We supply robot arms to machine builders, who bolt them beside a CNC lathe and sell the two together. I want us to design our own six-axis tending arm with a parallel gripper, about 400 a year. It has to carry 8 kg on the flange, gripper and part together, with the centre of that load up to 50 mm in front of the flange and 40 mm off its axis. Reach is 1,390 mm from the base axis to the wrist centre, to the nearest ten. The first customer's parts are turned steel hubs, 100 mm across a rim 28 mm wide, up to 1.5 kg each. They go into a chuck, so it should repeat within 0.1 mm.

To keep up with the lathe, the three big axes need at least 110°/s. The trays can stand almost anywhere, so give the base at least 300° of swing. With the gripper fitted, the wrist has to bend 90° either way and the flange has to turn more than one full turn. A lost air supply or a power cut mustn't drop the part or the arm. Expect coolant spray and chips. Keep it under 210 kg with the gripper, because customers place it with a small shop crane.

It plugs into our existing cabinet, which has six 220 V servo drives for motors up to 2 kW, plus 24 V for brakes and valves. Air is 6 bar. The tool face must be ISO 9409-1-40-4-M6, and the base goes down on four M16 anchors. We're a machining and assembly shop. We can't tie ourselves to permanent dies at this volume, and the edges of anything too big for our tumbler get filed by hand, so go easy on those.

# The design

The hardest static case is the arm stretched out level with 8 kg on the flange. The hardest wrist case is the same load hanging sideways: its centre lies 100 + 50 mm from the J5 axis and 40 mm to the side, so 78.5 N × 0.155 m = 12.2 N m, and the wrist's own weight adds about 1. Everything else follows from reach, speed and getting wires and air past six joints.

**Reach and where the weight sits**

I put the shoulder axis 170 mm in front of the base axis and 530 mm above the floor. The lower arm is 560 mm long. The forearm runs 155 mm above the elbow axis, 640 mm out to the wrist centre. Stretched, that is 170 + 560 + √(155² + 640²) = 1,389 mm.

A lower arm held on both sides would be stiffer, but its second cheek would stand where the J2 and J3 motors want to lie on their axes. I hang the arm on the right only and keep the left for motors. The price is twist: some 44 kg of elbow, forearm, wrist and load hangs about 134 mm to one side of the beam, so 44 × 9.81 × 0.134 = 58 N m. An open ribbed channel is weak in twist, so the beam is a closed box, about 110 × 40 mm with 6 mm walls. Bending is mild: even the full shoulder moment of 430 N m, on a section modulus of about 41,000 mm³, gives some 10 MPa, and J2's peak of 1,850 N m about 45, against a yield of some 250. Stiffness sets the section, so the arm is ductile iron, as is the turntable. The base is grey iron. From the elbow outward every kilogram loads at least J1, J2 and J3, so those housings are aluminium A356.

**Three big joints**

With estimated masses of 18, 24, 9 and 3 kg for lower arm, elbow, forearm and wrist, J2 must hold 49 + 144 + 90 + 36 + 107 = about 430 N m. A 2 kW motor of 6.4 N m through 121:1 at 80% gives about 620 N m, which I rate at 615, within the reducer's 784. J3 needs about 135 N m. Its 1 kW motor could give 310, but the smaller reducer limits it to 245. J1 carries no gravity torque, only inertia, about 57 kg m² stretched. Its 1.5 kW motor gives 5 × 120 × 0.8 = 480 N m, which reaches 130°/s in 2.27 × 57 / 480 = 0.27 s, leaving out the inertia of the motor's own rotor.

I choose cycloidal reducers because they bring low backlash and their own main bearings. At J1 those bearings see at least 530 N m of tilt, so their moment rating must be confirmed with the supplier. At 130°/s the motors turn at about 2,620 rpm, under their rated 3,000.

The J1 motor could sit in the base, but it is 220 mm long and the base is 198 mm high with the reducer already inside. It stands upright on the turntable instead, between two cheeks, with its pinion reaching down into the reducer.

**A hollow forearm and a short wrist**

A J4 motor on the forearm's axis would be simplest, but then the wrist cables would have to run outside and wrap round the forearm over ±180°. I set the 200 W motor 45.7 mm below the axis and drive a hollow shaft by a 36:20 belt into a 50:1 strain-wave unit. The cables lie loose in a steel guide tube with acetal mouths. Torque is 0.64 × 1.8 × 50 × 0.7 = 40 N m, and the reducer allows 39.

For J5 and J6 I consider motors behind the elbow with nested shafts and bevel gears. That lightens the wrist, but it fills the hollow forearm and puts bevel backlash right at the gripper. Instead the J5 motor lies across the forearm, 184.8 mm behind its joint, with a 32:20 belt and an 80:1 unit rated 24 N m. The J6 motor, a 100 W one of 40 mm frame, fits inside the wrist housing and gives 0.32 × 50 × 0.7 = 11 N m against a load of 78.5 × 0.04 = 3.1. The fork's cheeks stand 81 mm apart, which leaves the 78 mm J6 unit 1.5 mm a side.

**Wires and air past the joints**

At J1 to J3 the centre is taken by the pinion. The harness therefore rolls as a U-shaped loop inside the base, then runs in a conduit along the outer side of the lower arm with one clamp midway, so that it has a free bow toward each joint.

A hose loop can follow J5 but not two turns of J6. A rotary feed-through behind the tool plate takes one air line and two 24 V contacts across, and J6 keeps ±360°. The hose loop then crosses only J5.

**Holding the hub**

The bought gripper closes with 470 N. On serrated, hardened steel pads, taking friction as only 0.1, it holds 2 × 0.1 × 470 = 94 N. For a 1.5 kg hub that is 63 m/s², over six g. The pads are hollowed to the hub's radius, cover 14 of the rim's 28 mm, and have a shoulder that pushes the hub home. The valve's spring returns it to closed, and a check valve at its inlet traps the air if the supply fails. All six motors have spring-applied brakes.

**Making 400 a year**

Without dies, the housings are sand cast, with 1.2° draft on most walls and 2.5 mm of stock on most machined faces. A welded lower arm would need fitting, welding and stress relief each time; a cored casting gives the closed box directly, and two 36 mm core holes are shut with cup plugs. Milling is kept to seats, pads and joint faces, which limits the edges to file on the castings too big for the tumbler. Most small round pieces are turned, flat ones laser cut or milled. The three pinions are hobbed, case hardened and ground. Motors, reducers, bearings, seals, belts, gripper and valve are bought.

Against coolant, the turntable has a skirt over a lip seal on the base's rim, the J4 joint has a face seal, and the connector plate, hatch and drive covers sit on rubber gaskets.

**Putting it together and getting back in**

The J1 reducer goes into the base, the cable loop is laid and clamped, and the turntable is lowered on. Then come the J1 motor, shoulder drive, lower arm and elbow. The J4 drive is built on its own plate, and two dowels put its shaft bearing on the reducer's axis. Forearm and wrist are built on the bench and bolted on as one. The wrist harness is then pulled in from the rear.

The three big motors unplug from outside. Under the elbow's rear cap, six plugs and an air union stand in the open. Changing the J4 belt means unplugging the wrist harness and removing the bracket and guard, which I accept for a hollow forearm. A pin or blade gauge resets each joint's zero; for J6 the tool plate and its feed-through come off first.

**Check against the brief**

- Reach: met, 1,389 mm, which is 1,390 to the nearest ten.
- 8 kg at the stated offset: met on rated torque at every joint (J2 430 of 615, J3 135 of 245, J4 and J5 about 13 of 39 and 24, J6 3.1 of 11 N m), using estimated link masses. The moment ratings of the reducers' bearings are still to be confirmed, J1's first.
- Speed: met, 130°/s on J1 to J3 against 110.
- Base swing: met, 340° against 300°.
- Wrist bend with gripper: met, ±105° against ±90°. The bare wrist does ±135°, but the long tool plate can then meet the forearm. Only a software limit prevents that.
- Flange turn: met, ±360°, which is two full turns where more than one is asked.
- Mass: met on the budget of 184 kg with gripper and hub, against 210; the first arm is to be weighed.
- Repeatability of 0.1 mm: to be tested. One encoder step at J2 is under 0.001 mm at the flange, so reducers, structure and warming will decide it.
- Power cut and lost air: missed for the part. Brakes and check valve are in place; the brakes' holding torque and how long the trapped air holds are to be tested. But trapped air leaks away in time and the hub then falls, so the gripper also needs closing springs of 15 / (2 × 0.1) = 75 N, doubled to 150 N because that friction is a guess; they add weight and take some of its opening force. Its cylinders have no room for them when the jaws are open, so they must run outside from finger to finger and stretch by 30 mm. Their way past the straps and hoses, their hooks and the opening force that is left have still to be worked out.
- Coolant spray and chips: to be tested, first at the turntable's cable grommet, whose cover is open toward the J1 motor.
- Tool face and four anchors: met, with four M6 on a 40 mm circle in the face of a 50 mm spigot, and four 18 mm holes for the M16 anchors.
- Hubs to 1.5 kg: met by the sum, 94 N of grip against 15 N of weight; the friction on an oily rim is to be tested.
- Cabinet and air: met on power and pressure, with six 220 V motors of 2 kW at most, 24 V brakes and valve, and a gripper rated at 6 bar. The encoders' protocol still has to be matched to the drives, and the pins of the base's two sockets to the cabinet's cables.
- No permanent dies for our own pieces: met.

Weak spots remain. With the forearm folded right back, the conduit near J3 would flex to an estimated 54 mm radius where 72 is usual, and it carries 220 V through coolant spray. The controller therefore stops J3's upward swing where the radius is still 72 mm. That angle is measured on the first arm, by folding J3 back in small steps for as long as a template of 72 mm radius fits inside the bend, with the drives off whenever a hand is in there; it costs some reach over the shoulder to the rear. The conduit stays a wear part; its maker must say how many bends it stands, so that before release we can set when it is to be changed. A full-speed overrun of J3 would put an estimated 140 MPa into the corners of a stop lug that slopes away behind its lower buffer, against a yield of 165, which A356 has only when hardened to T6; the parts list must still call for that. If it broke, the forearm could hit someone, so I allow at most 165 / 1.5 = 110 MPa and leave the lug thick there. Its root then resists bending about 1.55 times as well, which gives 140 / 1.55 = 90 MPa, at the price of some 0.1 kg on the elbow. The lug still needs inspecting after a crash. J4 to J6 have no mechanical stops, so only the controller's limits keep J4 and J5 from straining the wrist harness. The upper jaw blade reaches level with the front of the hub's rim, 8 mm outside it, so the chuck must stop with a gap between its jaws there. Whether the first customer's lathe can do that is still to be asked.

The model that follows doesn't yet have the springs, nor its parts list the T6 hardening. Please don't release it for building before both are in. The limits on J3 to J6 are controller settings, and must be made before the first arm goes to work.

design.py (build123d, millimetres) builds the pieces and their assembly, and ends with product, the parts list, where each made piece names the folder of its shop programs. Part 1 of 5:

FILE: design.py
"""Six-axis machine tending arm, 8 kg and 1,390 mm, with a parallel gripper."""

import math
from collections import namedtuple
from contextlib import contextmanager
from functools import cache

from build123d import *


TABLE_Z = 200  # floor to the turntable's rim
SHOULDER_Y, SHOULDER_Z = 170, 330  # J2 on the turntable
ARM_LENGTH, ELBOW_RISE, FOREARM_LENGTH, WRIST_LENGTH = 560, 155, 640, 100
LEAN, ROLL, BEND = 41, 90, 90
J2_BACK, J2_FORWARD, J3_UP, J3_DOWN, OVERRUN = 85, 120, 150, 80, 1  # ranges from zero, and how far beyond them the buffers are met
TOOL_BEND = 105  # J5 from zero, while J6 turns the gripper's long plate toward the forearm

# ---------------------------------------------------------------- Shop sizes
DRAFT, STOCK, LEAD = 1.2, 2.5, 0.5  # casting draft, machining stock, lead-in
FIT, TIGHT, DOWEL_OVER = 0.04, 0.014, 0.01  # play of a spigot; interference of a bearing seat, and of an m6 dowel
TOOLING_D = 8  # holes by which the large castings are screwed to their fixtures
PITCH = {3: 0.5, 4: 0.7, 5: 0.8, 6: 1, 8: 1.25, 10: 1.5, 12: 1.5, 16: 1.5, 20: 1.5}  # M12: the DIN 906 drain plug; M16 and M20: gland threads
FINE, PORT_D = 1, 8  # M8 x 1 of the grease plugs and sensor sockets
GASKET_T, GASKET_GAP = 0.5, 0.4  # flat rubber, squeezed by a fifth
CORD_D, CORD_SEAT, CORD_ROOM = 2, 1.5, 2.8  # O-ring cord, and the depth and width of its groove
CLEAR = {3: 3.4, 4: 4.5, 5: 5.5, 6: 6.6, 8: 9, 10: 11}
HEAD = {3: 5.5, 4: 7, 5: 8.5, 6: 10, 8: 13, 10: 16}
SINK = {3: 6.5, 4: 8, 5: 10, 6: 11, 8: 14, 10: 17.5}
HEX_KEY = {3: 2.5, 4: 3, 5: 4, 6: 5, 8: 6, 10: 8}
KEY_DEPTHS = {3: (1.8, 1.4), 4: (2.5, 1.8), 5: (3, 2.3), 6: (3.5, 2.8)}  # DIN 6885: in the shaft, in the hub
ZERO_PIN, ZERO_NOTCH = 6, 5  # a gauge enters both links of a joint at its zero: a pin on J2 and J3, a blade on the others

# ---------------------------------------------------------------- Bought drives
Servo = namedtuple("Servo", "side length flange pilot pilot_h circle screw shaft shaft_l key flat brake encoder cap socket ribs", defaults=[0, ()])
MAIN_SERVO = Servo(130, 220, 12, 110, 5, 145, 8, 22, 55, 6, 84, 50, 40, 100, 118, (24,))  # J2
BASE_SERVO = MAIN_SERVO._replace(socket=148, cap=88)
ELBOW_SERVO = MAIN_SERVO._replace(length=180, socket=113, ribs=range(10, 39, 4))
WRIST_SERVO = Servo(60, 105, 6, 50, 3, 70, 4, 14, 29.5, 5, 40, 26, 22, 52)  # J4 and J5
FLANGE_SERVO = Servo(40, 105, 5, 30, 2.5, 46, 3, 8, 25, 3, 25, 28, 22, 36)  # J6
POWER_SOCKET, BRAKE_SOCKET, ENCODER_SOCKET = 90, (65, 58), (56, 20)  # from the axis, from the motor's end
PLUG_RISE, PLUG_REACH, BRAKE_PLUG_L = 60, 52, 46
Cycloid = namedtuple("Cycloid", "flange spigot carrier length top seat case_circle case_screw out_circle out_screw module")
MAIN_GEAR = Cycloid(190, 160, 138, 76, 18, 40, 175, 8, 112, 10, 1)  # J1 and J2
ELBOW_GEAR = Cycloid(145, 122, 106, 62, 14, 32, 134, 5, 88, 8, 0.8)  # J3
PINION_TEETH, CRANK_TEETH, RING_PINS, CASE_SCREWS = 18, 54, 40, 16  # 1 + 40 x 54 / 18 = 121; 120 on J1, whose motor rides on the carrier
CRANKS, BACKLASH = (0, 120, 240), 0.06
MAIN_PINION_TIP, ELBOW_PINION_TIP, PINION_FACE = 99, 87, 11.5  # tips from the motor's flange
SLEEVE_D, SLEEVE_FROM, SLEEVE_TO, KEYWAY_TO, RELIEF_D, RELIEF_W = 35, 7, 59, 50, 28.4, 4
SEAL_D, SEAL_W, SEAL_WAY = 52, 7, 40
BELT_PITCH, BELT_W, BELT_BACK, PITCH_LINE = 5, 9, 1.7, 0.57  # HTD 5M
SMALL_TEETH, ROLL_TEETH, BEND_TEETH, PULLEY_HUB = 20, 36, 32, 27  # the motor pulley keeps 3.5 of metal over its keyway
GROOVE_R, GROOVE_DEPTH, GROOVE_FLARE, TOOTH_R = 1.6, 2.16, 6, 0.48  # HTD 5M pulley
PULLEY_FROM, PULLEY_TO, WASHER_D, WASHER_T = 19.5, 30, 34, 1.5  # teeth, from the motor's flange
ROLL_CENTRES, BEND_CENTRES = 45.7, 184.8  # belts of 235 and 500
ROLL_SLACK, ROLL_TAKE_UP = 0.5, 2  # travel of the J4 motor's slide

# ---------------------------------------------------------------- Base
FOOT, FOOT_T, ANCHOR, BASE_R, BASE_TOP, BASE_FLOOR = 380, 18, 158, 176, 198, 12
BOX_W, BOX_H, BOX_Y, PANEL_T = 214, 158, -235, 4
SOCKET_SPOTS, AIR_INLET, EARTH_STUD = [(62, 81), (12, 92)], (-28, 122), (-28, 40)
SOCKET_SPANS = 103, 70  # screws of the bulkhead housings, size 16B and 6B, 32 across
BOARD_AT, BOARD_W, BOARD_H, BOARD_T, BOARD_LIFT = (-60, 84), 48, 96, 1.6, 4
TOWER_R, DRAIN_Z, DRAIN_ANGLE, DRAIN_D, DRAIN_BAR = 98, 130, 320, 12, 24  # J1's grease drain crosses the cable room where the loop's bend never comes
EARTH_LUG, LUG_D, LUG_TOP = (-24, -112), 22, 22  # the base's own earth terminal, on its floor behind the connector plate
RIM_SPIGOT, RIM_STEP, SKIRT_BORE, SKIRT_H = 334, 192, 351, 4  # the J1 seal's seat, and the turntable's skirt over it
STOP_R, STOP_W, STOP_TOP, PIN_D, PIN_PLAY, PIN_SOCKET, PIN_COLLAR, PIN_SEAT, JACKET_D, JACKET_H = 200, 24, 191, 24, 0.15, 28, 3, 17, 40, 23
LOOP_R, LOOP_ANGLE, LOOP_SKEW = 132, 228, 25  # the two clamps of the cable loop round J1
LOOP_BORE, CONDUIT_D, GLAND_BORE, WRIST_BORE, CHEEK_BORE, LEAD_BORE, FORK_BORE = 17, 20.6, 15, 9.5, 8.5, 7.5, 5.5  # what the clamps, glands and grommets grip
TRUNK_BORE, ROLL_BORE = 13, 6  # the arm harness in the elbow, and the J4 motor's lead
CLAMP_RISE, CLAMP_SPAN, CLAMP_SEAT, CLIP_REACH, TRUNK_REACH = 14, 38, 22, 11, 12
GLAND_NECK, GLAND_BEND, GLAND_TURN, GLAND_SWIVELS = 10, 36, 90, (28, -163)  # the conduit's fittings on the right cheek and the hatch

# ---------------------------------------------------------------- Turntable
DISC_R, DISC_SEAT = 180, 24
CHEEK_IN, CHEEK_OUT, CHEEK_BACK, CHEEK_FRONT, CHEEK_TOP, BLOCK_OUT, BLOCK_TOP = 82, 111, -136, 118, 270, 144, 176
BLOCK_BACK, BLOCK_FRONT, BLOCK_CREST = -80, 66, (2, 222)  # the right block rises to a crest along its cheek's back
PEAK_X, PEAK_Y, EYE_SHIM = 96, 16, 0.5
EYE_SPOTS = [(way * PEAK_X, PEAK_Y) for way in (-1, 1)]
BUFFER_D, BUFFER_H, BUFFER_STUD, BUFFER_X = 36, 28, 12, 96  # stops of J2 and J3
SEAT_D, SEAT_FLANGE, SEAT_CIRCLE, SEAT_TOP, SEAT_FLOOR, SEAT_UNDER, J1_FACE = 160, 204, 184, 88, 42, 6, 2
PILOT_RING_D, PILOT_RING_H = 130, 10  # closes the screw ways under the J1 motor
SHOULDER_R, SHOULDER_END, J2_MOTOR_X, J2_MOTOR_TURN, J2_FACE = 104, 75, -19, 25, 81
HUMP_TOP, SHOULDER_GREASE = SHOULDER_Z + 118, (-3, SHOULDER_Y)
COVER_Z, COVER_H, COVER_W, COVER_FRONT, COVER_EAR, COVER_HEADS = 52, 55, 124, -92, 10, 5
COVER_SPOTS, RISER_SPOT, RISER_D, RISER_WALL = [(-70, -150), (70, -150)], (0, -128), 28, 12
TABLE_TOOLING = [(-90, 130), (90, 130), (0, -152)]
MOTOR_GLAND, ARM_GLAND = (70, 200), (87, 130)  # in the left cheek; in the right one
CAP_CHAINS = [((-16, -88, 284), 80), ((-206, 213, 222), 27), ((-126, 214, 170), 25)]  # where each dust cap hangs on its plug, and how far below

# ---------------------------------------------------------------- Lower arm
ARM_X, ARM_T, ARM_BOSS, ARM_BOW, CROWN_TOP, ARM_EDGE = 78, 36, 8, 26, 76, 16  # the beam bows outward, past the right cheek's lifting eye
ARM_OUTLINE = [(0, 0, 82), (160, 506, 600), (ARM_LENGTH, 0, 64), (370, 431, -400), (182, 123, -100)]
ARM_INNER = [(-90, 0), (84, 0, 40), (132, ARM_BOW, 40), (412, ARM_BOW, 80), (486, -ARM_BOSS, 40), (640, -ARM_BOSS)]  # the two faces, seen edge on
ARM_OUTER = [(640, ARM_T), (536, ARM_T, 100), (395, CROWN_TOP, 300), (185, CROWN_TOP, 300), (22, ARM_T, 100), (-90, ARM_T)]
ARM_RIM, ARM_RECESS, RIB_W, RIB_H, RIB_PITCH, ARM_MIDDLE = 7, 10, 8, 8, 122, (281, -29)
ARM_PAD, PAD_HOLES = (70, 140, -58, 8), [(104, -37), (128, -37)]
ARM_WALL, CORE_SPOTS, CORE_D = 6, [(x, ARM_MIDDLE[1]) for x in (240, 330)], 36  # the hollow back
ARM_CLAMP, ARM_CLAMP_TURN = (285, -52), -90  # the conduit crosses the arm in its one clamp, and so has a wide bow toward J2 and J3
J2_ZERO, J3_ZERO, ZERO_TOP = 130, (-24, -93), 66  # gauge holes: above J2; in the elbow's lug; their mouths
J2_ROOM, J3_ROOM = 90, 70  # grease rooms over the pinions
J2_HEADS, J3_HEADS, HUB_TOP = 26, 27, 50  # screw seats, from the inner face

# ---------------------------------------------------------------- Elbow; y runs along the forearm from J3
J3_MOTOR_X, ELBOW_END, J3_FACE, ELBOW_PAD, ELBOW_R = -15, 67, 73, 144, 86
BARREL_R, BARREL_BACK, BARREL_FRONT, PLATE_T, CAP_END, CAP_FLANGE = 72, -45, 157, 10, -150, 13
CAP_FACE, SKIRT_T, SKIRT_GAP = BARREL_BACK - PLATE_T, 3, 0.3  # the cap's skirt reaches over the motor plate
CAP_SPOTS, PLATE_SPOTS = [(x, z) for x in (-59, 59) for z in (-42, 42)], [(-63, 0), (63, 0), (-46, 42), (46, 42)]
CAP_HEADS, KEEL_SPOT, KEEL_GROOVE_D, KEEL_GROOVE_L = 7, (0, -75.5), 12, 31  # seats of the cap's sunk screws; the one under its keel
PLATE_DOWELS, DOWEL_L = [(-63, -20), (63, 20)], 16
TRUNK_WAY, ROLL_WAY, CAP_WAY, WAY_D, TRUNK_WAY_D = (42, -8), (-42, -8), (-94, -49), 14, 18
CAP_SEAT, CAP_BOSS, GROMMET_L, GROMMET_LIP = -33, 28, 5, 2  # the grommet's face on the cap, and the boss behind it
ELBOW_GLAND, KEEL_W, SEAM_SCREW_Y = (88, 14), 78, 147
HATCH_X, HATCH_AT, HATCH_W, HATCH_H, HATCH_T = 76, (72, 14), 96, 66, 4  # hand hole of the barrel
ELBOW_GREASE, LEAD_SPOT = (12, 0), (58, 87)
STOP_LUG_X, STOP_WEB = 24, [(6, 70, 5), (66, 44, 5), (112, 90, 5), (62, 120, 5), (6, 120, 5)]  # root and web of the J3 buffers' lug
SHELF_Z, SHELF_T, SHELF_SPOTS = 84, 4, [(x, y) for x in (-16, 16) for y in (40, 128)]
J4_SEAT, J4_FACE, J4_PILOT, J4_OUT, J4_CASE_CIRCLE, J4_OUT_CIRCLE = 134, 161, 90, 86, 101, 70
J4_HUB, HUB_SCREW, SHAFT_D, SHAFT_BORE, SHAFT_IN, SHAFT_END, SHAFT_KEY = 90, 4.5, 25, 17, 25, 26, (4, 12)
SHAFT_KEYS, CIRCLIP_GROOVE, CIRCLIP_T = (-152, 15), 23.9, 1.2  # from the motor plate's front; DIN 471
ROLL_SLOTS = [(x, z - ROLL_CENTRES) for x in (-27, 27) for z in (-11, 11)]
POST_W, POST_T, POST_EYES, POST_SPAN = 20, 8, (64, 56), 10
ROLL_POST, HOSE_POST = (-34, 14), (-9, 428)  # on the motor plate; on the junction cover
ROLL_POST_SPOTS, HOSE_POST_SPOTS = [[(x, y + way * POST_SPAN / 2) for way in (-1, 1)] for x, y in (ROLL_POST, HOSE_POST)]
TRUNK_SPOT, TRUNK_LIFT, SPACER_FLATS, SPACER_STUD = (46, ELBOW_GLAND[1] - TRUNK_REACH), 25, 7, 6  # the clip behind the hatch
# The plug room under the rear cap: a guard shuts it off from the J4 belt, and a bracket carries the plugs
GUARD_LIFT, GUARD_T, GUARD_R = 20, 2, 51.5
GUARD_Y = CAP_FACE - GUARD_LIFT - GUARD_T
BRACKET_SPOTS, GUARD_SPOTS = [(36, -26), (36, 26)], [(-36, -26), (-24, 36)]
BRACKET_X, BRACKET_T, BRACKET_END, PLUG_FRONT, PLUG_BACK = WRIST_BORE / 2 + 1.5, 2, -140, -101, -126
AXIS_SPOT, UNION_SPOT, UNION_D, UNION_ENDS = (PLUG_FRONT, -CLIP_REACH), (-118, -40), 8, (-12, 8)
# Micro-Fit 3.0 pairs of J4 to J6: pins in a row, and place
PLUG_PAIRS = {"data5": (4, (PLUG_FRONT, 34)), "data6": (4, (PLUG_BACK, 34)), "power6": (5, (PLUG_FRONT, 20)), "power5": (3, (PLUG_BACK, 20)),
              "power4": (3, (PLUG_FRONT, -24)), "data4": (4, (PLUG_BACK, -24))}
TUBE_D, TUBE_WALL, TUBE_BACK, TUBE_FRONT, BUSH_D, BUSH_L, BELL_R, BELL_GRIP = 16, 1, -80, 183, 18, 10, 14, 8
JOURNAL_D = TUBE_D - 0.03  # f7, as an ISO 3547 bush asks
DISC_T, DISC_SPIGOT, NECK_BORE, NECK_CIRCLE, NECK_FLANGE, NECK_R = 10, 118, 50, 128, 9, 57

# ---------------------------------------------------------------- Forearm and wrist; z is the J5 axis
NECK_Y = J4_FACE + DISC_T
HEEL_Y, HEEL_R, TIP_Y, TIP_R, FOREARM_HALF, FORK_Y, FORK_HALF = 290, 53, 645, 48, 56, 515, 40.5
SIDE_H, SIDE_WALL, SIDE_LEDGE = 22, 4, 3.5
DECK_Z, SLIDE_T, SLIDE_BACK, SLIDE_FRONT, JACK_Y, JACK_T = 39, 8, 404, 503, 388, 12
J5_MOTOR_Y = FOREARM_LENGTH - BEND_CENTRES
SLIDE_SPOTS, JACK_SPOTS = [(x, y) for x in (-28, 28) for y in (412, 496)], [(x, JACK_Y + JACK_T / 2) for x in (-11, 11)]
BAR_Y, AIR_OUTLET, TOOL_SOCKET, FORK_SPOT = 312, (-16, 385), (14, 385), (-14, 530)
WALL_RIBS = [(x, y) for x in (-45.5, 45.5) for y in (BAR_Y, 402)]  # inside the side walls: they feed the lower ledge as it freezes
J5_FLANGE, J5_BODY, J5_OUT, J5_CIRCLE, J5_PILOT = 84, 70, 54, 77, 56  # reducer of size 20
J6_FLANGE, J6_BODY, J6_OUT, J6_CIRCLE, WAVE_FLANGE_T = 78, 62, 48, 70, 8  # reducer of size 17
WAVE_SCREWS, OUTPUT_DOWEL, J5_DOWEL, J6_DOWEL = 8, 4, (0, -23), (-19, 0)  # at the wrist reducers' outputs
J5_FACE, J5_OUT_CIRCLE, J5_SHAFT, J6_H, J6_OUT_CIRCLE = 33, 32, 10, 34, 38
INPUT_BEARING, INPUT_T, NOSE_D, NOSE_H, INPUT_SHIM, BEND_KEY = (10, 19, 7), 2, 26, 6, 0.5, (3, 6)  # 3800, on the J5 input
SNAP_GROOVE, SNAP_W, SNAP_T, NOSE_LIP, BEND_HUB = 19.6, 1.75, 1, 2, 15  # SB 19 over that bearing, and the pulley's hub inside it
J5_SEATS, J6_HUB = 26.5, 25.3  # under the J5 output's clamp ring; end of the J6 wave generator, from the motor's flange
WRIST_HALF, WRIST_BACK, WRIST_FRONT, WRIST_ROOM, LID_T, ADAPTER_T = 38, -78, 46, 48, 2, 7
TRUNNION_D, TRUNNION_PILOT, TRUNNION_BORE, TRUNNION_CIRCLE, TRUNNION_L = 55, 41, 35, 48, 18.5
COIL_SPOT, J6_SOCKETS = (-22, 9), (-1, -49)  # the clip on the trunnion; the sockets on the J6 motor
FORK_BEARING, SHAFT_BEARING, BEARING_Z = (55, 72, 9), (25, 37, 7), -43  # 6811 and 6805
J6_SEAT = WRIST_FRONT + ADAPTER_T
FLANGE_T = WRIST_LENGTH - J6_SEAT - J6_H
TOOL_SPIGOT, TOOL_RECESS, RECESS_DEPTH, TOOL_CIRCLE, DOWEL_D = 50, 25, 8, 40, 6  # ISO 9409-1-40-4-M6

# ---------------------------------------------------------------- Gripper; x is up, z leaves the flange
TOOL_FACE, GRIP_X, GRIP_L, GRIP_HALF, GRIP_H, FINGER_OUT, STROKE = 14, -66, 88, 26, 52, 58, 15
JAW_T, BLADE_T, JAW_W, JAW_TIP, BLADE_TIP, PAD_H = 30, 10, 40, 86, 100, 18  # the lower jaw is a block, the upper one a blade
JAW_SEATS, BLADE_SEATS = (22, 20), (4, 5)  # under the finger's and the pad's screws
PAD_SEAT, SERRATIONS, SERRATION_PITCH, SERRATION_DEPTH = 72, 7, 1.8, 0.8  # the pads' shoulder and teeth
BLANK_D, SOCKET_L, TOOL_PLUG_L = 100, 8, 26
GRIP_SPOTS, VALVE_SPOTS = [(GRIP_X + x, y) for x in (-38, 38) for y in (-19.5, 19.5)], [(84, 0), (112, 0)]
FINGER_SPOTS, PAD_SPOTS = [(-12, 40), (12, 40)], [(y, JAW_TIP - PAD_H / 2) for y in (-14.5, 14.5)]
JAW_SIDE_SPOTS = [(FINGER_OUT + 10, 42), (FINGER_OUT + 22, 48), (FINGER_OUT + 18, 24)]
LIMIT_FROM, LIMIT_TO, LIMIT_TIP, LIMIT_SPOT, LIMIT_L, STRAP_T = 22, 56, 82, (0, 52), 45, 3  # the bracket of the upper jaw's stop screw
LIMIT_SPOTS, GRIP_SIDE_SPOTS = [(33, 22), (47, 29)], [(29, 22), (29, 33)]
STRAP_SPOTS = LIMIT_SPOTS + [(GRIP_X + x, z) for x, z in GRIP_SIDE_SPOTS]
VALVE_PORTS, VALVE_SOCKET, GRIP_PORTS = [(90, 40), (114, 40), (98, 40)], (136, 30), [(12, 48), (-12, 48)]
ROD_SPOTS, PISTON_D, ROD_D, GRIP_FORCE = [(8.5, 29), (-8.5, 51)], 25, 8, 470
VALVE_H, VALVE_HALF, PLATE_HALF, PLATE_RECESS, PLATE_HEADS = 34, 14, 27, 4, 7
FITTING_RISE, FITTING_REACH, FITTING_TURNS = 16, 22, (-38, -52, -156, -146)  # two on the gripper, two on the valve
HOSE_BORE = 10.5
FEED_D, FEED_TRACK, FEED_L, FEED_FLANGE, FEED_SPOTS = 79, 68, 34.5, 6, [(-35.5, 0), (35.5, 0)]
FEED_STEM, FEED_TIE, FEED_LEVEL, FEED_INLETS, FEED_OUTLETS, FEED_STUB = -46, -84, -13, (0, -6), [(-6, 33.5), (7, 33.5)], 10


# ================================================================ Outlines
# An outline is a chain of circles (x, y, r), counter-clockwise, joined by their tangents; r < 0 is a hollow bend.
def polar(r, angle, at=(0, 0)):
    return (at[0] + r * math.cos(math.radians(angle)), at[1] + r * math.sin(math.radians(angle)))


def ring(d, count, start=0, at=(0, 0)):
    return [polar(d / 2, start + 360 * k / count, at) for k in range(count)]


def disc(d, at=(0, 0)):
    return [(*at, d / 2)]


def corners(*points):
    """The outline of a polygon whose corners (x, y) or (x, y, radius) run counter-clockwise."""
    chain = []
    for a, b, c in zip(points[-1:] + points[:-1], points, points[1:] + points[:1]):
        here, r = Vector(*b[:2]), b[2] if len(b) > 2 else 0
        back, on = (Vector(*a[:2]) - here).normalized(), (Vector(*c[:2]) - here).normalized()
        turn = on.cross(back).Z
        centre = here + (back + on) * (r / abs(turn)) if r else here
        chain.append((centre.X, centre.Y, math.copysign(r, turn)))
    return chain


def span(x0, x1, y0, y1, r=0):
    return corners((x0, y0, r), (x1, y0, r), (x1, y1, r), (x0, y1, r))


def oblong(w, h, r=0, at=(0, 0)):
    return span(at[0] - w / 2, at[0] + w / 2, at[1] - h / 2, at[1] + h / 2, r)


def spun(chain, angle, to=(0, 0)):
    return [(*polar(math.hypot(x, y), math.degrees(math.atan2(y, x)) + angle, to), r) for x, y, r in chain]


def grown(chain, by):
    return [(x, y, r + by) for x, y, r in chain]


def flipped(chain):
    return [(-x, y, r) for x, y, r in reversed(chain)]


def bends(chain):
    """For each circle of an outline: its centre, radius, and the angles at which the outline meets and leaves it."""
    ways = [math.degrees(math.atan2(b[1] - a[1], b[0] - a[0]) - math.asin((b[2] - a[2]) / math.dist(a[:2], b[:2]))) - 90
            for a, b in zip(chain, chain[1:] + chain[:1])]
    return [((x, y), r, meet, meet + ((leave - meet) % 360 if r > 0 else -((meet - leave) % 360)))
            for (x, y, r), meet, leave in zip(chain, ways[-1:] + ways, ways)]


def sketch(chain):
    with BuildSketch() as face:
        if len(chain) == 1:
            with Locations(chain[0][:2]):
                Circle(chain[0][2])
        else:
            arcs = [[polar(r, a, at) for a in (meet, (meet + leave) / 2, leave)] for at, r, meet, leave in bends(chain)]
            with BuildLine():
                for arc, following in zip(arcs, arcs[1:] + arcs[:1]):
                    if math.dist(arc[0], arc[2]) > 1e-6:
                        ThreePointArc(*arc)
                    if math.dist(arc[2], following[0]) > 1e-6:
                        Line(arc[2], following[0])
            make_face()
    flat = face.sketch.face()
    return flat if flat.normal_at().Z > 0 else -flat


def gear_sketch(module, teeth):
    """20 degree involute teeth, the first on +x."""
    pitch = module * teeth / 2
    base, root, tip = pitch * math.cos(math.radians(20)), pitch - 1.25 * module, pitch + module
    start = max(base, root)

    def involute(r):
        return math.tan(math.acos(base / r)) - math.acos(base / r)

    def flank(r, k, side):
        half = (math.pi * module / 2 - BACKLASH) / (2 * pitch) + involute(pitch) - involute(max(r, base))
        return polar(r, 360 * k / teeth + side * math.degrees(half))

    with BuildLine() as tooth:
        for side in (-1, 1):
            ThreePointArc(*[flank(r, 0, side) for r in (start, pitch, tip)])
            if root < start:
                Line(flank(root, 0, side), flank(start, 0, side))
        Line(flank(tip, 0, -1), flank(tip, 0, 1))
        Line(flank(root, 0, 1), flank(root, 1, -1))
    with BuildSketch() as face:
        make_face([edge.rotate(Axis.Z, 360 * k / teeth) for k in range(teeth) for edge in tooth.edges()])
    return face.sketch


# ================================================================ Features
# A feature stands on a side ("+X" ... "-Z") at a level along that axis; its places are in the other two axes, in order.
SIDES = {"+X": ((0, 1, 0), (1, 0, 0)), "-X": ((0, -1, 0), (-1, 0, 0)), "+Y": ((-1, 0, 0), (0, 1, 0)),
         "-Y": ((1, 0, 0), (0, -1, 0)), "+Z": ((1, 0, 0), (0, 0, 1)), "-Z": ((-1, 0, 0), (0, 0, -1))}
CUTS = []  # the table of machined features, which the programs are written from
CHIPS = []


def plane(side, level):
    across, out = SIDES[side]
    return Plane(Vector(out) * (level * sum(out)), across, out)


def seen(side, chain):
    return chain if sum(SIDES[side][0]) > 0 else flipped(chain)


def place(side, level, spot=(0, 0)):
    return plane(side, level).location * Pos(spot[0] * sum(SIDES[side][0]), spot[1])


@contextmanager
def machining(body=None, rooms=None):
    """Starts from a casting and its cored rooms, if there is one; features that lie apart are taken away together."""
    if body:
        add(body)
    if rooms:
        add(rooms, mode=Mode.SUBTRACT)
    CHIPS.append([])
    yield
    passes = []
    for chip in CHIPS.pop():
        box = chip.bounding_box(optimal=False)
        free = [chips for chips in passes if all(max(*(box.min - other.max), *(other.min - box.max)) > 0.01 for _, other in chips)]
        if not free:
            passes.append([])
        (free or passes)[-1].append((chip, box))
    for chips in passes:
        add([chip for chip, _ in chips], mode=Mode.SUBTRACT)


def apply(solids, mode):
    if CHIPS and mode is Mode.SUBTRACT:
        CHIPS[-1] += solids
    else:
        add(solids, mode=mode)


def pad(side, level, chain, height, draft=0, edge=0, mode=Mode.ADD):
    """An extrusion toward that side, with its draft and a radius on its far edge."""
    with BuildPart() as lump:
        extrude(sketch(seen(side, chain)), height, taper=draft)
        if edge:
            fillet(lump.faces().sort_by(Axis.Z)[-1].edges(), edge)
    apply([lump.part.moved(plane(side, level).location)], mode)


def hollow(side, level, chain, height, draft=0, edge=0):
    pad(side, level, chain, height, draft, edge, Mode.SUBTRACT)


def blend(body, r):
    """A casting's fillet where the last lump meets the rest."""
    fillet(body.edges(Select.NEW), r)


def spin(profile, *places, mode=Mode.ADD):
    """A revolve about z of corners (r, z) or (r, z, radius), at each of the places."""
    with BuildPart() as lump:
        revolve(Plane.XZ * sketch(corners(*profile)), Axis.Z)
    apply([lump.part.moved(at) for at in places or [Location()]], mode)


def tube(bore, d, z0, z1):
    return [(bore / 2, z0), (d / 2, z0), (d / 2, z1), (bore / 2, z1)]


def chamfered(profile):
    """Corners (r, z) or (r, z, chamfer) as plain corners."""
    points = []
    for a, b, c in zip(profile[-1:] + profile[:-1], profile, profile[1:] + profile[:1]):
        steps = [(b[2] / math.dist(b[:2], n[:2]), n) for n in (a, c)] if len(b) > 2 else [(0, b)]
        points += [(b[0] + t * (n[0] - b[0]), b[1] + t * (n[1] - b[1])) for t, n in steps]
    return points


def turned(profile):
    spin(chamfered(profile))
    CUTS.append(dict(kind="turn", side=None, profile=chamfered(profile)))


def necked(name, d, outside, z0, z1):
    spin(tube(d, outside, z0, z1), mode=Mode.SUBTRACT)
    CUTS.append(dict(kind="neck", name=name, side=None, d=d, z0=z0, z1=z1))


def relieved(name, d, bore, z0, z1):
    spin(tube(0, d, z0, z1), mode=Mode.SUBTRACT)
    CUTS.append(dict(kind="relief", name=name, side=None, d=d, bore=bore, z0=z0, z1=z1))


def blanked(chain, level, thickness, side="+Z"):
    """A plate that is cut to its outline."""
    pad(side, level, chain, thickness)
    CUTS.append(dict(kind="outline", name="outline", side=side, level=level + thickness * sum(SIDES[side][1]), chain=chain, depth=thickness))


def folded(root, thickness, y0, y1, *points):
    """A tab from y0 to y1 of a plate's edge at x = root, bent up square round one thickness; its other corners are (y, z)."""
    rise = 2 * thickness
    chain = corners((y0, rise), (y1, rise), *points)
    revolve(plane("+X", root) * sketch(span(y0, y1, 0, thickness)), Axis((root, 0, rise), (0, -1, 0)), 90)
    pad("+X", root + thickness, chain, thickness)
    CUTS.append(dict(kind="fold", side=None, root=root, chain=chain))


def faced(name, side, level, chain, stock=STOCK):
    hollow(side, level, grown(chain, 6), stock + 1)
    CUTS.append(dict(kind="face", name=name, side=side, level=level, chain=chain, depth=stock))


def pocket(name, side, floor, chain, depth):
    hollow(side, floor, chain, depth)
    CUTS.append(dict(kind="pocket", name=name, side=side, level=floor, chain=chain, depth=depth))


def bored(name, side, level, d, depth, at=(0, 0), cored=0, lead=LEAD):
    """A seat with a lead-in; cored is the hole that is there before."""
    mouth = [(d / 2, -lead), (d / 2 + lead, 0)] if lead else [(d / 2, 0)]
    spin([(0, -depth), (d / 2, -depth), *mouth, (0, 0)], place(side, level, at), mode=Mode.SUBTRACT)
    CUTS.append(dict(kind="bore", name=name, side=side, level=level, spots=[at], d=d, depth=depth, cored=cored, lead=lead))


def drilled(name, side, level, spots, d, depth, kind="drill"):
    """Holes; kind is drill or ream for through holes, sink for a flat floor, and socket for a blind reamed one."""
    spin(tube(0, d, -depth, 0), *[place(side, level, spot) for spot in spots], mode=Mode.SUBTRACT)
    CUTS.append(dict(kind=kind, name=name, side=side, level=level, spots=spots, d=d, depth=depth))


def counterbored(name, side, level, spots, size, sink, depth):
    drilled(name, side, level, spots, SINK[size], sink, "sink")
    drilled(name, side, level - sink * sum(SIDES[side][1]), spots, CLEAR[size], depth - sink)


def tapped(name, side, level, spots, size, depth, through=False, fine=False):
    pitch = FINE if fine else PITCH[size]
    spin(tap_profile(size, pitch, depth, through), *[place(side, level, spot) for spot in spots], mode=Mode.SUBTRACT)
    CUTS.append(dict(kind="tap", name=name, side=side, level=level, spots=spots, d=size, pitch=pitch, depth=depth, through=through))


def tap_profile(size, pitch, depth, through=False):
    core, deep = (size - pitch) / 2, depth + 2 * pitch
    tip = [(0, -depth)] if through else [(0, -deep - core * math.tan(math.radians(20))), (core, -deep), (core, -depth)]
    return [*tip, (size / 2, -depth), (size / 2, 0), (0, 0)]


def buffer_hole(at):
    depth = BUFFER_STUD + 2
    spin(tap_profile(8, PITCH[8], depth), at, mode=Mode.SUBTRACT)
    CUTS.append(dict(kind="tap", name="buffers", side=None, at=at, d=8, pitch=PITCH[8], depth=depth, through=False))


def rebated(name, side, level, d, rim, depth, walled=False):
    """Leaves a spigot of diameter d on a rim, or, if walled, in a ring groove."""
    spin([(d / 2, -depth), (rim / 2, -depth), (rim / 2, 0), (d / 2, 0)], place(side, level), mode=Mode.SUBTRACT)
    CUTS.append(dict(kind="rebate", name=name, side=side, level=level, spots=[(0, 0)], d=d, depth=depth, room=(rim - d) / 2 if walled else d))


def zero_notch(side, level, r, angle, depth, at=(0, 0), length=6):
    """A slot for the zero gauge, from the radius r outward."""
    slot = [(*polar(r + ZERO_NOTCH / 2 + step, angle, at), ZERO_NOTCH / 2) for step in (0, length)]
    pocket("zero notch", side, level - depth * sum(SIDES[side][1]), slot, depth)


def grease_port(at, length, size=PORT_D, pitch=FINE):
    """A drilling into a reducer's grease room, tapped for a DIN 906 taper plug."""
    core, mouth, depth = (size - pitch) / 2, size / 2, size + 1
    spin([(0, -length), (core, -length), (core, -depth), (mouth, -depth), (mouth, 1), (0, 1)], at, mode=Mode.SUBTRACT)
    CUTS.append(dict(kind="port", name="grease ports", side=None, at=at, d=size, pitch=pitch, depth=depth, length=length))


def mouths(cut):
    return [cut["at"]] if "at" in cut else [place(cut["side"], cut["level"], spot) for spot in cut["spots"]]


def keyway(bore, width, z0, z1):
    reach = bore / 2 + KEY_DEPTHS[width][1]
    hollow("+Z", z0, span(0, reach, -width / 2, width / 2), z1 - z0)
    CUTS.append(dict(kind="keyway", side=None, width=width, reach=reach, z0=z0, z1=z1))


def pulley_r(teeth):
    return teeth * BELT_PITCH / (2 * math.pi) - PITCH_LINE


def belt_groove(teeth):
    """One groove about +x, as the circles of a tooth's tip, the root and the next tip."""
    root = pulley_r(teeth) - GROOVE_DEPTH + GROOVE_R
    _, across = polar(root, -GROOVE_FLARE, (0, GROOVE_R + TOOTH_R))
    (x, y, _), = spun([(math.sqrt((pulley_r(teeth) - TOOTH_R) ** 2 - across ** 2), across, 0)], GROOVE_FLARE)
    return [(x, -y, TOOTH_R), (root, 0, -GROOVE_R), (x, y, TOOTH_R)]


def grooved(teeth, side="+Z"):
    """The grooves of a toothed pulley, open toward that side."""
    outline = [circle for k in range(teeth) for circle in spun(belt_groove(teeth), 360 * (k + 0.5) / teeth)]
    extrude(plane("+Z", PULLEY_FROM) * (sketch(disc(2 * pulley_r(teeth) + 0.1)) - sketch(outline)), PULLEY_TO - PULLEY_FROM, dir=(0, 0, 1), mode=Mode.SUBTRACT)
    CUTS.append(dict(kind="grooves", name="belt grooves", side=side, level=PULLEY_TO if side == "+Z" else PULLEY_FROM, depth=PULLEY_TO - PULLEY_FROM, chain=outline))


# ================================================================ Shared outlines and hole patterns
def motor_spots(servo, at=(0, 0), turn=0):
    return ring(servo.circle, 4, 45 + turn, at)


def output_spots(gear, at=(0, 0)):
    return [polar(gear.out_circle / 2, crank + step, at) for crank in CRANKS for step in (40, 60, 80)]


def case_spots(gear, at=(0, 0)):
    return ring(gear.case_circle, CASE_SCREWS, 180 / CASE_SCREWS, at)


def wave_spots(d, at=(0, 0)):
    return ring(d, WAVE_SCREWS, 180 / WAVE_SCREWS, at)


def rear_arc(r, width):
    """An arc about J1 at the back of the turntable, with its two corners."""
    x = width / 2 - 6
    y = -math.sqrt((r - 5.8) ** 2 - x ** 2)
    return [(-x, y, 6), (0, 0, r), (x, y, 6)]


def forearm_half(y):
    return HEEL_R + (TIP_R - HEEL_R) * (y - HEEL_Y) / (FOREARM_LENGTH - HEEL_Y)


def stop_face(edge, arm_angle, along, at=(0, 0)):
    """The seat of a buffer that a straight edge of the lower arm meets; the edge is its distance from the joint and the way it faces.
    Gives the buffer's place, and the two ends of the seat, counter-clockwise round its lug."""
    distance, facing = edge[0] + BUFFER_H, edge[1] + arm_angle
    ends = spun([(distance, along + way * (BUFFER_D / 2 + 2), 3) for way in (1, -1)], facing, at)
    return place("+X", BUFFER_X, at) * Rot(0, 0, facing) * Pos(distance, along) * Rot(0, DRAFT - 90, 0), ends


def stop_lug(level, *points):
    """A cast lug that has these corners at the buffers' middle."""
    pad("+X", level, grown(corners(*points), (BUFFER_X - level) * math.tan(math.radians(DRAFT))), BUFFER_X + BUFFER_D / 2 - level, DRAFT, 2)


SHOULDER, J4_AT, J5_AT = (SHOULDER_Y, SHOULDER_Z), (0, ELBOW_RISE), (0, FOREARM_LENGTH)
(_, HUB_R, HUB_BACK, HUB_FRONT), _, (_, WAIST_R, WAIST_FRONT, WAIST_BACK), *_ = bends(ARM_OUTLINE)
BACK_STOP, BACK_FACE = stop_face((HUB_R, HUB_BACK), 90 + J2_BACK + OVERRUN, -64, SHOULDER)
FORWARD_STOP, FORWARD_FACE = stop_face((HUB_R, HUB_FRONT), 90 - J2_FORWARD - OVERRUN, 90, SHOULDER)
DOWN_STOP, DOWN_FACE = stop_face((WAIST_R, WAIST_FRONT), 90 + J3_DOWN + OVERRUN, -85)
UP_STOP, UP_FACE = stop_face((WAIST_R, WAIST_BACK), 90 - J3_UP - OVERRUN, 64)
LOOP_SPOTS = ring(CLAMP_SPAN, 2, LOOP_ANGLE - LOOP_SKEW, polar(LOOP_R, LOOP_ANGLE))
ARM_CLAMP_SPOTS = ring(CLAMP_SPAN, 2, 90 + ARM_CLAMP_TURN, ARM_CLAMP)
ZERO_SPOTS = [(J2_ZERO, 0), (ARM_LENGTH + J3_ZERO[1], -J3_ZERO[0])]
GLAND_OUTLET = Pos(GLAND_BEND, 0, GLAND_NECK) * Rot(0, GLAND_TURN, 0) * Pos(-GLAND_BEND, 0)
BAR_SPOTS = [(way * CLAMP_SPAN / 2, BAR_Y) for way in (-1, 1)]
BASE_TOOLING = ring(2 * LOOP_R, 4)
# Grease goes in at one end of each cycloidal reducer and out at the other
GREASE_IN = {1: Pos(72, 0, SEAT_TOP) * Rot(0, 9, 0), 2: Pos(*SHOULDER_GREASE, HUMP_TOP) * Rot(0, -15, 0),
             3: place("+Y", ELBOW_PAD / 2 - 2, ELBOW_GREASE)}
DRAIN_R = BASE_R - (DRAIN_Z + STOCK) * math.tan(math.radians(DRAFT))
GREASE_OUT = {1: Rot(0, 0, DRAIN_ANGLE) * place("+X", DRAIN_R, (0, DRAIN_Z)), 2: Pos(0, 0, ARM_T), 3: Pos(ARM_LENGTH, 0, ARM_T)}
PANEL_SPOTS = [(x, z) for x in (-94, 0, 94) for z in (16, 146)]
SOCKET_SCREWS = {length: [(x, way * length / 2) for x in (-16, 16) for way in (-1, 1)] for length in SOCKET_SPANS}
POWER_PINS = [(x, z) for z in range(-30, 31, 10) for x in range(-9, 10, 6)]
SIGNAL_PINS = [(x, z) for z in range(-18, 19, 5) for x in range(-9, 10, 6)]
PANEL_OUTLINE, PANEL_WINDOW = span(-100, 100, 8, 153, 5), span(-86, 86, 24, 138, 8)
HATCH_OUTLINE, HATCH_WINDOW = oblong(HATCH_W, HATCH_H, 8, HATCH_AT), oblong(HATCH_W - 18, HATCH_H - 18, 14, HATCH_AT)
HATCH_SPOTS = [(x, z) for x, z, _ in oblong(HATCH_W, HATCH_H, 6.5, HATCH_AT)]
RETAINER_SPOTS = [polar(23, angle) for angle in (-5, 90, 185)]
TRUNNION_SPOTS = ring(TRUNNION_CIRCLE, 4, 22.5)
BOARD_HOLES = [(x, y) for x in (-18, 18) for y in (-43, 43)]
BOARD_SPOTS = [(BOARD_AT[0] + x, BOARD_AT[1] + z) for x, z in BOARD_HOLES]
NECK_SPOTS = [polar(NECK_CIRCLE / 2, 90 * k + step) for k in range(4) for step in (-11, 11)]
SIDE_SPOTS = [*[polar(HEEL_R - 4.5, a, (0, HEEL_Y)) for a in (235, 305)], (0, TIP_Y + TIP_R - 4.2),
              *[(way * (forearm_half(y) - 4.5), y) for y in (405, 520) for way in (-1, 1)]]
LID_SPOTS = [(x, z) for x in (-16, 16) for z in (-30, 30)]
LID_OUTLINE = oblong(60, 2 * WRIST_HALF - 2, 5)
FOREARM_OUTLINE = [(0, HEEL_Y, HEEL_R), (0, TIP_Y, TIP_R)]


def block_outline(keel, ear, flank, nick, top):
    """A section of the barrel's rear block and cap: the keel's corner, the centre of a shoulder's corner, the flank's reach and radius,
    the hollow beside the round top, and that top's radius."""
    side = [(keel[0] - 10, keel[1] + 10, 10), (keel[0] + 7, -ear[1] - 17, -7), (ear[0], -ear[1], 10), (flank[0] - flank[1], 0, flank[1]), (*ear, 10), (nick, ear[1] + 17, -7)]
    return [*side, (0, 0, top), *flipped(side)]


def inside_skirt(gap, drop):
    """The block's outline within the cap's skirt, which is open under the keel."""
    return [(x, z - drop * (z < -60), r) for x, z, r in grown(BLOCK_OUTLINE, -SKIRT_T - gap)]


BLOCK_OUTLINE = block_outline((KEEL_W / 2, -81), (60, 42), (73.5, 200), 45, 66)
PLATE_OUTLINE = inside_skirt(SKIRT_GAP, SKIRT_T)


# ================================================================ Base
@cache
def base_body():
    with BuildPart() as body:
        pad("+Z", -STOCK, oblong(FOOT, FOOT, 36), FOOT_T + STOCK, DRAFT, 4)
        pad("+Z", -STOCK, disc(2 * BASE_R), BASE_TOP + 2 * STOCK, DRAFT)
        blend(body, 5)
        pad("+Z", -STOCK, span(-BOX_W / 2, BOX_W / 2, BOX_Y - 5, -100, 14), BOX_H + STOCK, DRAFT, 5)  # connector box
        blend(body, 5)
        pad("+Z", BOX_H - 5, span(-32, 32, -STOP_R - 26, -156, 8), 14, DRAFT, 3)
        pad("+Z", BOX_H, span(-STOP_W / 2, STOP_W / 2, -STOP_R - 18, -160, 4), STOP_TOP - BOX_H, DRAFT, 2)  # J1 stop, met at 171 degrees
        blend(body, 2.5)
    return body.part


@cache
def base_rooms():
    top = TABLE_Z + J1_FACE - MAIN_GEAR.seat + STOCK
    with BuildPart() as rooms:
        # The ring in which the cable loop rolls, and the reducer's cup
        spin([(90, BASE_FLOOR, 6), (167, BASE_FLOOR, 9), (163, BASE_TOP + 10), (0, BASE_TOP + 10), (0, 124.5), (77, 124.5),
              (77, top), (TOWER_R, top), (TOWER_R, 136, 6), (88, 124, 6)])
        pad("-Y", -120, PANEL_WINDOW, -BOX_Y - 105)
        spin(tube(0, DRAIN_BAR, 82 - DRAIN_R, 0), GREASE_OUT[1], mode=Mode.SUBTRACT)  # leaves the drain's bar, from the tower to the wall
        hollow("+Z", 0, disc(LUG_D, EARTH_LUG), LUG_TOP + STOCK)  # and the earth lug
        pad("+Z", -STOCK - 1, disc(162), 115, 2, 8)  # under the reducer's tower
        for spot in BASE_TOOLING:
            pad("+Z", -STOCK - 1, disc(30, spot), STOCK + 6, 10)
    return rooms.part


def make_base():
    seat, anchors = TABLE_Z + J1_FACE - MAIN_GEAR.seat, [(x, y) for x in (-ANCHOR, ANCHOR) for y in (-ANCHOR, ANCHOR)]
    with BuildPart() as base, machining(base_body(), base_rooms()):
        drilled("tooling holes", "+Z", BASE_FLOOR, BASE_TOOLING, TOOLING_D, BASE_FLOOR - 4)
        faced("foot", "-Z", 0, span(-FOOT / 2, FOOT / 2, BOX_Y - 5, FOOT / 2))
        drilled("anchor holes", "-Z", 0, anchors, 18, FOOT_T)
        drilled("dowel holes", "-Z", 0, [(-172, 105), (172, 105)], 10, FOOT_T, "ream")
        tapped("loop clamp", "-Z", 0, LOOP_SPOTS, 5, BASE_FLOOR, through=True)
        faced("rim", "+Z", BASE_TOP, disc(2 * BASE_R))
        rebated("seal seat", "+Z", BASE_TOP, RIM_SPIGOT, 2 * BASE_R + 6, BASE_TOP - RIM_STEP)
        zero_notch("+Z", STOP_TOP, DISC_R, 270, 2)
        bored("reducer face", "+Z", seat + STOCK, 200, STOCK, cored=150, lead=0)
        bored("reducer seat", "+Z", seat, MAIN_GEAR.spigot, 37.5, cored=154)
        tapped("reducer screws", "+Z", seat, case_spots(MAIN_GEAR), 8, 16)
        drilled("anchor seats", "+Z", FOOT_T, anchors, 34, 2, "sink")
        for side in ("+Z", "-Z"):
            pocket("connector face", side, BOX_H / 2 - sum(SIDES[side][1]), [(x, BOX_Y - 10, 10) for x in (-BOX_W / 2 - 12, BOX_W / 2 + 12)], BOX_H / 2 + 1)
        tapped("connector plate", "-Y", BOX_Y, PANEL_SPOTS, 5, 11)
        drilled("earth face", "+Z", LUG_TOP + STOCK, [EARTH_LUG], LUG_D + 3, STOCK, "sink")
        tapped("earth screw", "+Z", LUG_TOP, [EARTH_LUG], 5, 12)
        grease_port(GREASE_OUT[1], 96, DRAIN_D, PITCH[DRAIN_D])
    return base.part


def make_connector_plate():
    with BuildPart() as plate:
        blanked(PANEL_OUTLINE, 0, PANEL_T)
        for spot, length in zip(SOCKET_SPOTS, SOCKET_SPANS):
            pocket("socket window", "+Z", 0, oblong(35, length - 18, 3, spot), PANEL_T)
            tapped("sockets", "+Z", PANEL_T, [(spot[0] + x, spot[1] + y) for x, y in SOCKET_SCREWS[length]], 4, PANEL_T, through=True)
        drilled("screw holes", "+Z", PANEL_T, PANEL_SPOTS, CLEAR[5], PANEL_T)
        drilled("standoff holes", "+Z", PANEL_T, BOARD_SPOTS, 4.2, PANEL_T, "ream")
        tapped("earth screw", "+Z", PANEL_T, [EARTH_STUD], 5, PANEL_T, through=True)
        tapped("air inlet", "+Z", PANEL_T, [AIR_INLET], 6, PANEL_T, through=True)
    return plate.part


def make_battery_board():
    with BuildPart() as board:
        pad("+Z", 0, oblong(BOARD_W, BOARD_H), BOARD_T)
        drilled("screw holes", "+Z", BOARD_T, BOARD_HOLES, 3.2, BOARD_T)
        drilled("cell holder's pegs", "+Z", BOARD_T, [(6, -19.2), (18, 27.2)], 2.6, BOARD_T)
    return board.part


# ================================================================ Turntable
CHEEK_BLOCKS = {"-X": span(BLOCK_BACK, BLOCK_FRONT, 80, BLOCK_TOP + 1, 6),
                "+X": corners((BLOCK_BACK - 12, 80, 6), (BLOCK_FRONT, 80, 6), (BLOCK_FRONT, BLOCK_TOP + 1, 6), (*BLOCK_CREST, 6), (BLOCK_BACK - 12, 157, 6))}

@cache
def turntable_body():
    column = corners((86, 20), (164, 20), (186, 130, 160), (258, 290), (86, 290))
    with BuildPart() as body:
        spin([(0, -SKIRT_H), (DISC_R, -SKIRT_H), (DISC_R, 17, 7), (158, 21, 8), (146, 37, 8), (106, 41, 4), (102, 48, 4), (0, 48)])
        for side in ("-X", "+X"):
            way, top = sum(SIDES[side][1]), CHEEK_TOP + STOCK
            cheek = corners((CHEEK_BACK, 8), (CHEEK_FRONT, 8), (CHEEK_FRONT, 200, 20), (40, top, 8), (-8, top, 4), (-12, 216, 24),
                            (-62, 192, 60), (CHEEK_BACK, 138, 12))
            pad(side, way * CHEEK_IN, cheek, CHEEK_OUT - CHEEK_IN, DRAFT, 3)
            pad(side, way * (CHEEK_OUT - 6), CHEEK_BLOCKS[side], BLOCK_OUT - CHEEK_OUT + 6, DRAFT, 4)
            blend(body, 2.5)
        pad("+X", -CHEEK_IN - 2, span(106, 116, 20, 190, 4), 2 * CHEEK_IN + 4)  # front wall
        # Shoulder: column, reducer barrel, motor pad, and the hump with its zero lug
        pad("+X", 0, column, 68, DRAFT, 8)
        pad("-X", 0, column, 10, DRAFT, 6)
        pad("+X", 0, disc(2 * SHOULDER_R, SHOULDER), SHOULDER_END + STOCK, DRAFT)
        pad("-X", 0, disc(2 * SHOULDER_R, SHOULDER), 8, DRAFT, 4)
        blend(body, 2.5)
        pad("-X", 0, spun(oblong(152, 152, 14), J2_MOTOR_TURN, SHOULDER), 13 - J2_MOTOR_X, DRAFT, 3)
        blend(body, 2.5)
        hump = [(SHOULDER_Y, SHOULDER_Z, 98), (SHOULDER_Y, HUMP_TOP - 62, 62)]
        pad("+X", 0, hump, 66, DRAFT, 8)
        blend(body, 5)
        pad("-X", 0, hump, 14, DRAFT, 10)
        pad("+Z", HUMP_TOP - 12, oblong(28, 22, 5, (42, SHOULDER_Y)), 48, DRAFT, 3)
        # Seats of the two J2 buffers
        stop_lug(BUFFER_X - BUFFER_D / 2, *BACK_FACE, (34, 244, 4), (70, 226, 4))
        stop_lug(0, *FORWARD_FACE, (156, 180, 4), (160, 130, 4), (200, 136, 10))
        # Plinth of the cable cover, and the lug of the J1 stop pin
        pad("+Z", -SKIRT_H, [*rear_arc(DISC_R + 3, 156), (72, -90, 6), (-72, -90, 6)], COVER_Z + SKIRT_H)
        pad("+Z", -SKIRT_H, [(0, 150, 36), (0, STOP_R, 26)], PIN_SOCKET + 14, 0, 4)
        hollow("-X", 69, span(120, 154, 58, 214, 10), 60, 2, 5)
    return body.part


@cache
def turntable_rooms():
    recess = corners((-123, 54, 8), (103, 54, 8), (103, 196, 16), (46, 248, 8), (6, 240, 8), (2, 206, 30), (-64, 177, 30), (-123, 132, 8))
    blocks = {"-X": span(BLOCK_BACK + 10, BLOCK_FRONT - 7, 90, BLOCK_TOP - 12, 8),
              "+X": corners((BLOCK_BACK - 4, 90, 8), (BLOCK_FRONT - 7, 90, 8), (BLOCK_FRONT - 7, BLOCK_TOP - 4, 8), (BLOCK_CREST[0] + 8, 204, 8), (BLOCK_BACK - 4, 150, 8))}
    with BuildPart() as rooms:
        spin([(0, -5), (168, -5), (168, 7, 3), (151, 11, 6), (139, 27, 6), (110, 29, 3), (106, DISC_SEAT - STOCK),
              (77, DISC_SEAT - STOCK), (77, 60), (0, 60)])
        pad("+Z", -5, span(-48, 48, -158, -108, 10), COVER_Z - RISER_WALL + 5, 0, 6)  # cable way
        hollow("+Z", -STOCK, [(*spot, 10) for spot in LOOP_SPOTS], 45)  # leaves the loop clamp's boss
        for side in ("-X", "+X"):
            way = sum(SIDES[side][1])
            pad(side, way * (CHEEK_IN - 1), recess, 21, 0, 5)
            pad(side, way * (CHEEK_IN + 5), blocks[side], BLOCK_OUT - CHEEK_IN - 11, 0, 4)
        hollow("+X", CHEEK_IN - 10, span(32, 110, 222, 260, 6), 40)  # leaves the buffer's seat
        cup, mouth = MAIN_GEAR.spigot / 2 - 3, MAIN_GEAR.flange / 2 - 2
        step = J2_FACE - MAIN_GEAR.seat + STOCK
        spin([(0, STOCK), (cup, STOCK), (cup, step), (mouth, step), (mouth, 80), (0, 80)], place("+X", 0, SHOULDER))
    return rooms.part


def reducer_seats(gear, at, end, face, floor):
    """The machined cup of a cycloidal reducer, open toward +x."""
    seat = face - gear.seat
    bored("reducer mouth", "+X", end, gear.flange + 2, end - seat - STOCK, at, gear.flange - 4, lead=0)
    bored("reducer face", "+X", seat + STOCK, gear.flange + 2, STOCK, at, gear.spigot - 6, lead=0)
    bored("reducer seat", "+X", seat, gear.spigot, seat - floor, at, gear.spigot - 6)
    tapped("reducer screws", "+X", seat, case_spots(gear, at), gear.case_screw, 16 if gear is MAIN_GEAR else 14)


def motor_seats(at, face, floor, turn=0):
    """Pilot, seal seat and screws of a 130 frame motor that comes from -x."""
    bored("motor pilot", "-X", face, MAIN_SERVO.pilot, 6, at)
    bored("seal seat", "-X", face + 6, SEAL_D, SEAL_W, at)
    bored("pinion way", "-X", face + 6 + SEAL_W, SEAL_WAY, floor - face - 5 - SEAL_W, at, lead=0)
    tapped("motor screws", "-X", face, motor_spots(MAIN_SERVO, at, turn), 8, 15)


def make_turntable():
    with BuildPart() as table, machining(turntable_body(), turntable_rooms()):
        drilled("tooling holes", "+Z", COVER_Z, TABLE_TOOLING, TOOLING_D, COVER_Z)
        bored("seal track", "-Z", -SKIRT_H, SKIRT_BORE, SKIRT_H, cored=336, lead=0)
        bored("motor seat's face", "-Z", DISC_SEAT - STOCK, SEAT_FLANGE + 1, STOCK, cored=150, lead=0)
        bored("motor seat's bore", "-Z", DISC_SEAT, SEAT_D, 25, cored=154)
        tapped("motor seat", "-Z", DISC_SEAT, ring(SEAT_CIRCLE, 12, 15), 8, 14)
        pocket("loop clamp boss", "-Z", 0, [(*spot, 11) for spot in LOOP_SPOTS], STOCK)
        tapped("loop clamp", "-Z", 0, LOOP_SPOTS, 5, 10)
        drilled("stop pin's face", "-Z", -SKIRT_H, [(0, STOP_R)], JACKET_D + 2, 1, "sink")
        bored("stop pin's socket", "-Z", 1 - SKIRT_H, PIN_D, PIN_SOCKET, (0, STOP_R))
        tapped("stop pin", "-Z", 1 - SKIRT_H + PIN_SOCKET, [(0, STOP_R)], 8, 13, through=True)
        drilled("riser", "-Z", COVER_Z - RISER_WALL - 1, [RISER_SPOT], RISER_D, RISER_WALL + 2, "sink")
        zero_notch("-Z", -SKIRT_H, DISC_R - 1, 270, 5)
        bored("barrel face", "+X", SHOULDER_END + STOCK, 2 * SHOULDER_R + 2, STOCK, SHOULDER, MAIN_GEAR.flange - 4, lead=0)
        reducer_seats(MAIN_GEAR, SHOULDER, SHOULDER_END, J2_FACE, STOCK)
        drilled("zero hole", "+X", 57, [(SHOULDER_Y, SHOULDER_Z + J2_ZERO)], ZERO_PIN, 14, "socket")
        pocket("motor face", "-X", J2_MOTOR_X, spun(oblong(135, 135, 11), J2_MOTOR_TURN, SHOULDER), 13)
        motor_seats(SHOULDER, J2_MOTOR_X, STOCK, J2_MOTOR_TURN)
        tapped("motor gland", "-X", -CHEEK_OUT, [MOTOR_GLAND], 16, 10, through=True)
        for spot in EYE_SPOTS:
            pocket("cheek top", "+Z", CHEEK_TOP, oblong(36, 68, 9, spot), STOCK + 1)
        for at in (BACK_STOP, FORWARD_STOP):
            buffer_hole(at)
        tapped("lifting eyes", "+Z", CHEEK_TOP, EYE_SPOTS, 10, 20)
        tapped("cable cover", "+Z", COVER_Z, COVER_SPOTS, 5, 12)
        tapped("arm gland", "+X", CHEEK_OUT, [ARM_GLAND], 20, 10, through=True)
        grease_port(GREASE_IN[2], 43)
    return table.part


def make_motor_seat():
    """Joins the turntable to the J1 reducer's carrier, and carries the J1 motor and its seal."""
    r, well, carrier, ledge = (SEAT_D - 3 * FIT) / 2, MAIN_SERVO.pilot / 2, MAIN_GEAR.carrier / 2, SEAT_TOP - PILOT_RING_H
    with BuildPart() as seat, machining():
        turned([(SEAL_WAY / 2, J1_FACE), (carrier, J1_FACE), (carrier, J1_FACE - 3, LEAD), (76, J1_FACE - 3, LEAD), (76, SEAT_UNDER),
                (SEAT_FLANGE / 2, SEAT_UNDER, 1), (SEAT_FLANGE / 2, DISC_SEAT, 1), (r, DISC_SEAT), (r, SEAT_TOP, 1),
                (PILOT_RING_D / 2, SEAT_TOP, 1), (PILOT_RING_D / 2, ledge), (well, ledge, LEAD), (well, SEAT_FLOOR),
                (SEAL_D / 2, SEAT_FLOOR, LEAD), (SEAL_D / 2, SEAT_FLOOR - SEAL_W), (SEAL_WAY / 2, SEAT_FLOOR - SEAL_W)])
        drilled("screw ways", "+Z", ledge, output_spots(MAIN_GEAR), SINK[10], ledge - SEAT_FLOOR + 2, "sink")
        drilled("carrier screws", "+Z", SEAT_FLOOR - 2, output_spots(MAIN_GEAR), CLEAR[10], SEAT_FLOOR - 2 - J1_FACE)
        tapped("motor screws", "+Z", SEAT_TOP, motor_spots(MAIN_SERVO), 8, 16)
        counterbored("turntable screws", "-Z", SEAT_UNDER, ring(SEAT_CIRCLE, 12, 15), 8, 9, DISC_SEAT - SEAT_UNDER)
        grease_port(GREASE_IN[1], 90)
    return seat.part


def make_pilot_ring():
    """Covers the motor seat's screw ways and centres the J1 motor; one O-ring seals it to the seat, one to the motor's flange"""
    bore, r, floor = MAIN_SERVO.pilot / 2, (PILOT_RING_D - FIT) / 2, PILOT_RING_H - CORD_SEAT
    with BuildPart() as pilot:
        turned([(bore, 0, LEAD), (r, 0, 1), (r, PILOT_RING_H, LEAD), (bore + CORD_ROOM, PILOT_RING_H), (bore + CORD_ROOM, floor), (bore, floor, 0.2)])
        necked("O-ring groove", PILOT_RING_D - 2 * CORD_SEAT, PILOT_RING_D + 1, (PILOT_RING_H - CORD_ROOM) / 2, (PILOT_RING_H + CORD_ROOM) / 2)
    return pilot.part


def make_stop_pin():
    """The J1 stop: it stands in a socket of the turntable, and carries a polyurethane jacket"""
    r, bore, end = (PIN_D - PIN_PLAY) / 2, CLEAR[8] / 2, JACKET_H + PIN_COLLAR
    with BuildPart() as pin:
        turned([(bore, -PIN_SOCKET), (r, -PIN_SOCKET, 1), (r, JACKET_H), (14, JACKET_H), (14, end, LEAD),
                (SINK[8] / 2, end), (SINK[8] / 2, PIN_SEAT), (bore, PIN_SEAT)])
    return pin.part


COVER_OUTLINE = [*rear_arc(174, COVER_W), (COVER_W / 2 - 6, COVER_FRONT - 6, 6), (0, -40, -62), (6 - COVER_W / 2, COVER_FRONT - 6, 6)]


@cache
def cable_cover_body():
    with BuildPart() as body:
        pad("+Z", -STOCK, COVER_OUTLINE, COVER_H + STOCK, DRAFT, 3)
        pad("+Z", -STOCK, [(*spot, 8) for spot in COVER_SPOTS], COVER_EAR + STOCK, DRAFT)
    return body.part


@cache
def cable_cover_rooms():
    with BuildPart() as rooms:
        pad("+Z", -STOCK - 1, [*rear_arc(170, COVER_W - 8), (COVER_W / 2 - 10, -80, 6), (10 - COVER_W / 2, -80, 6)], COVER_H + STOCK - 3, 1.5, 3)
    return rooms.part
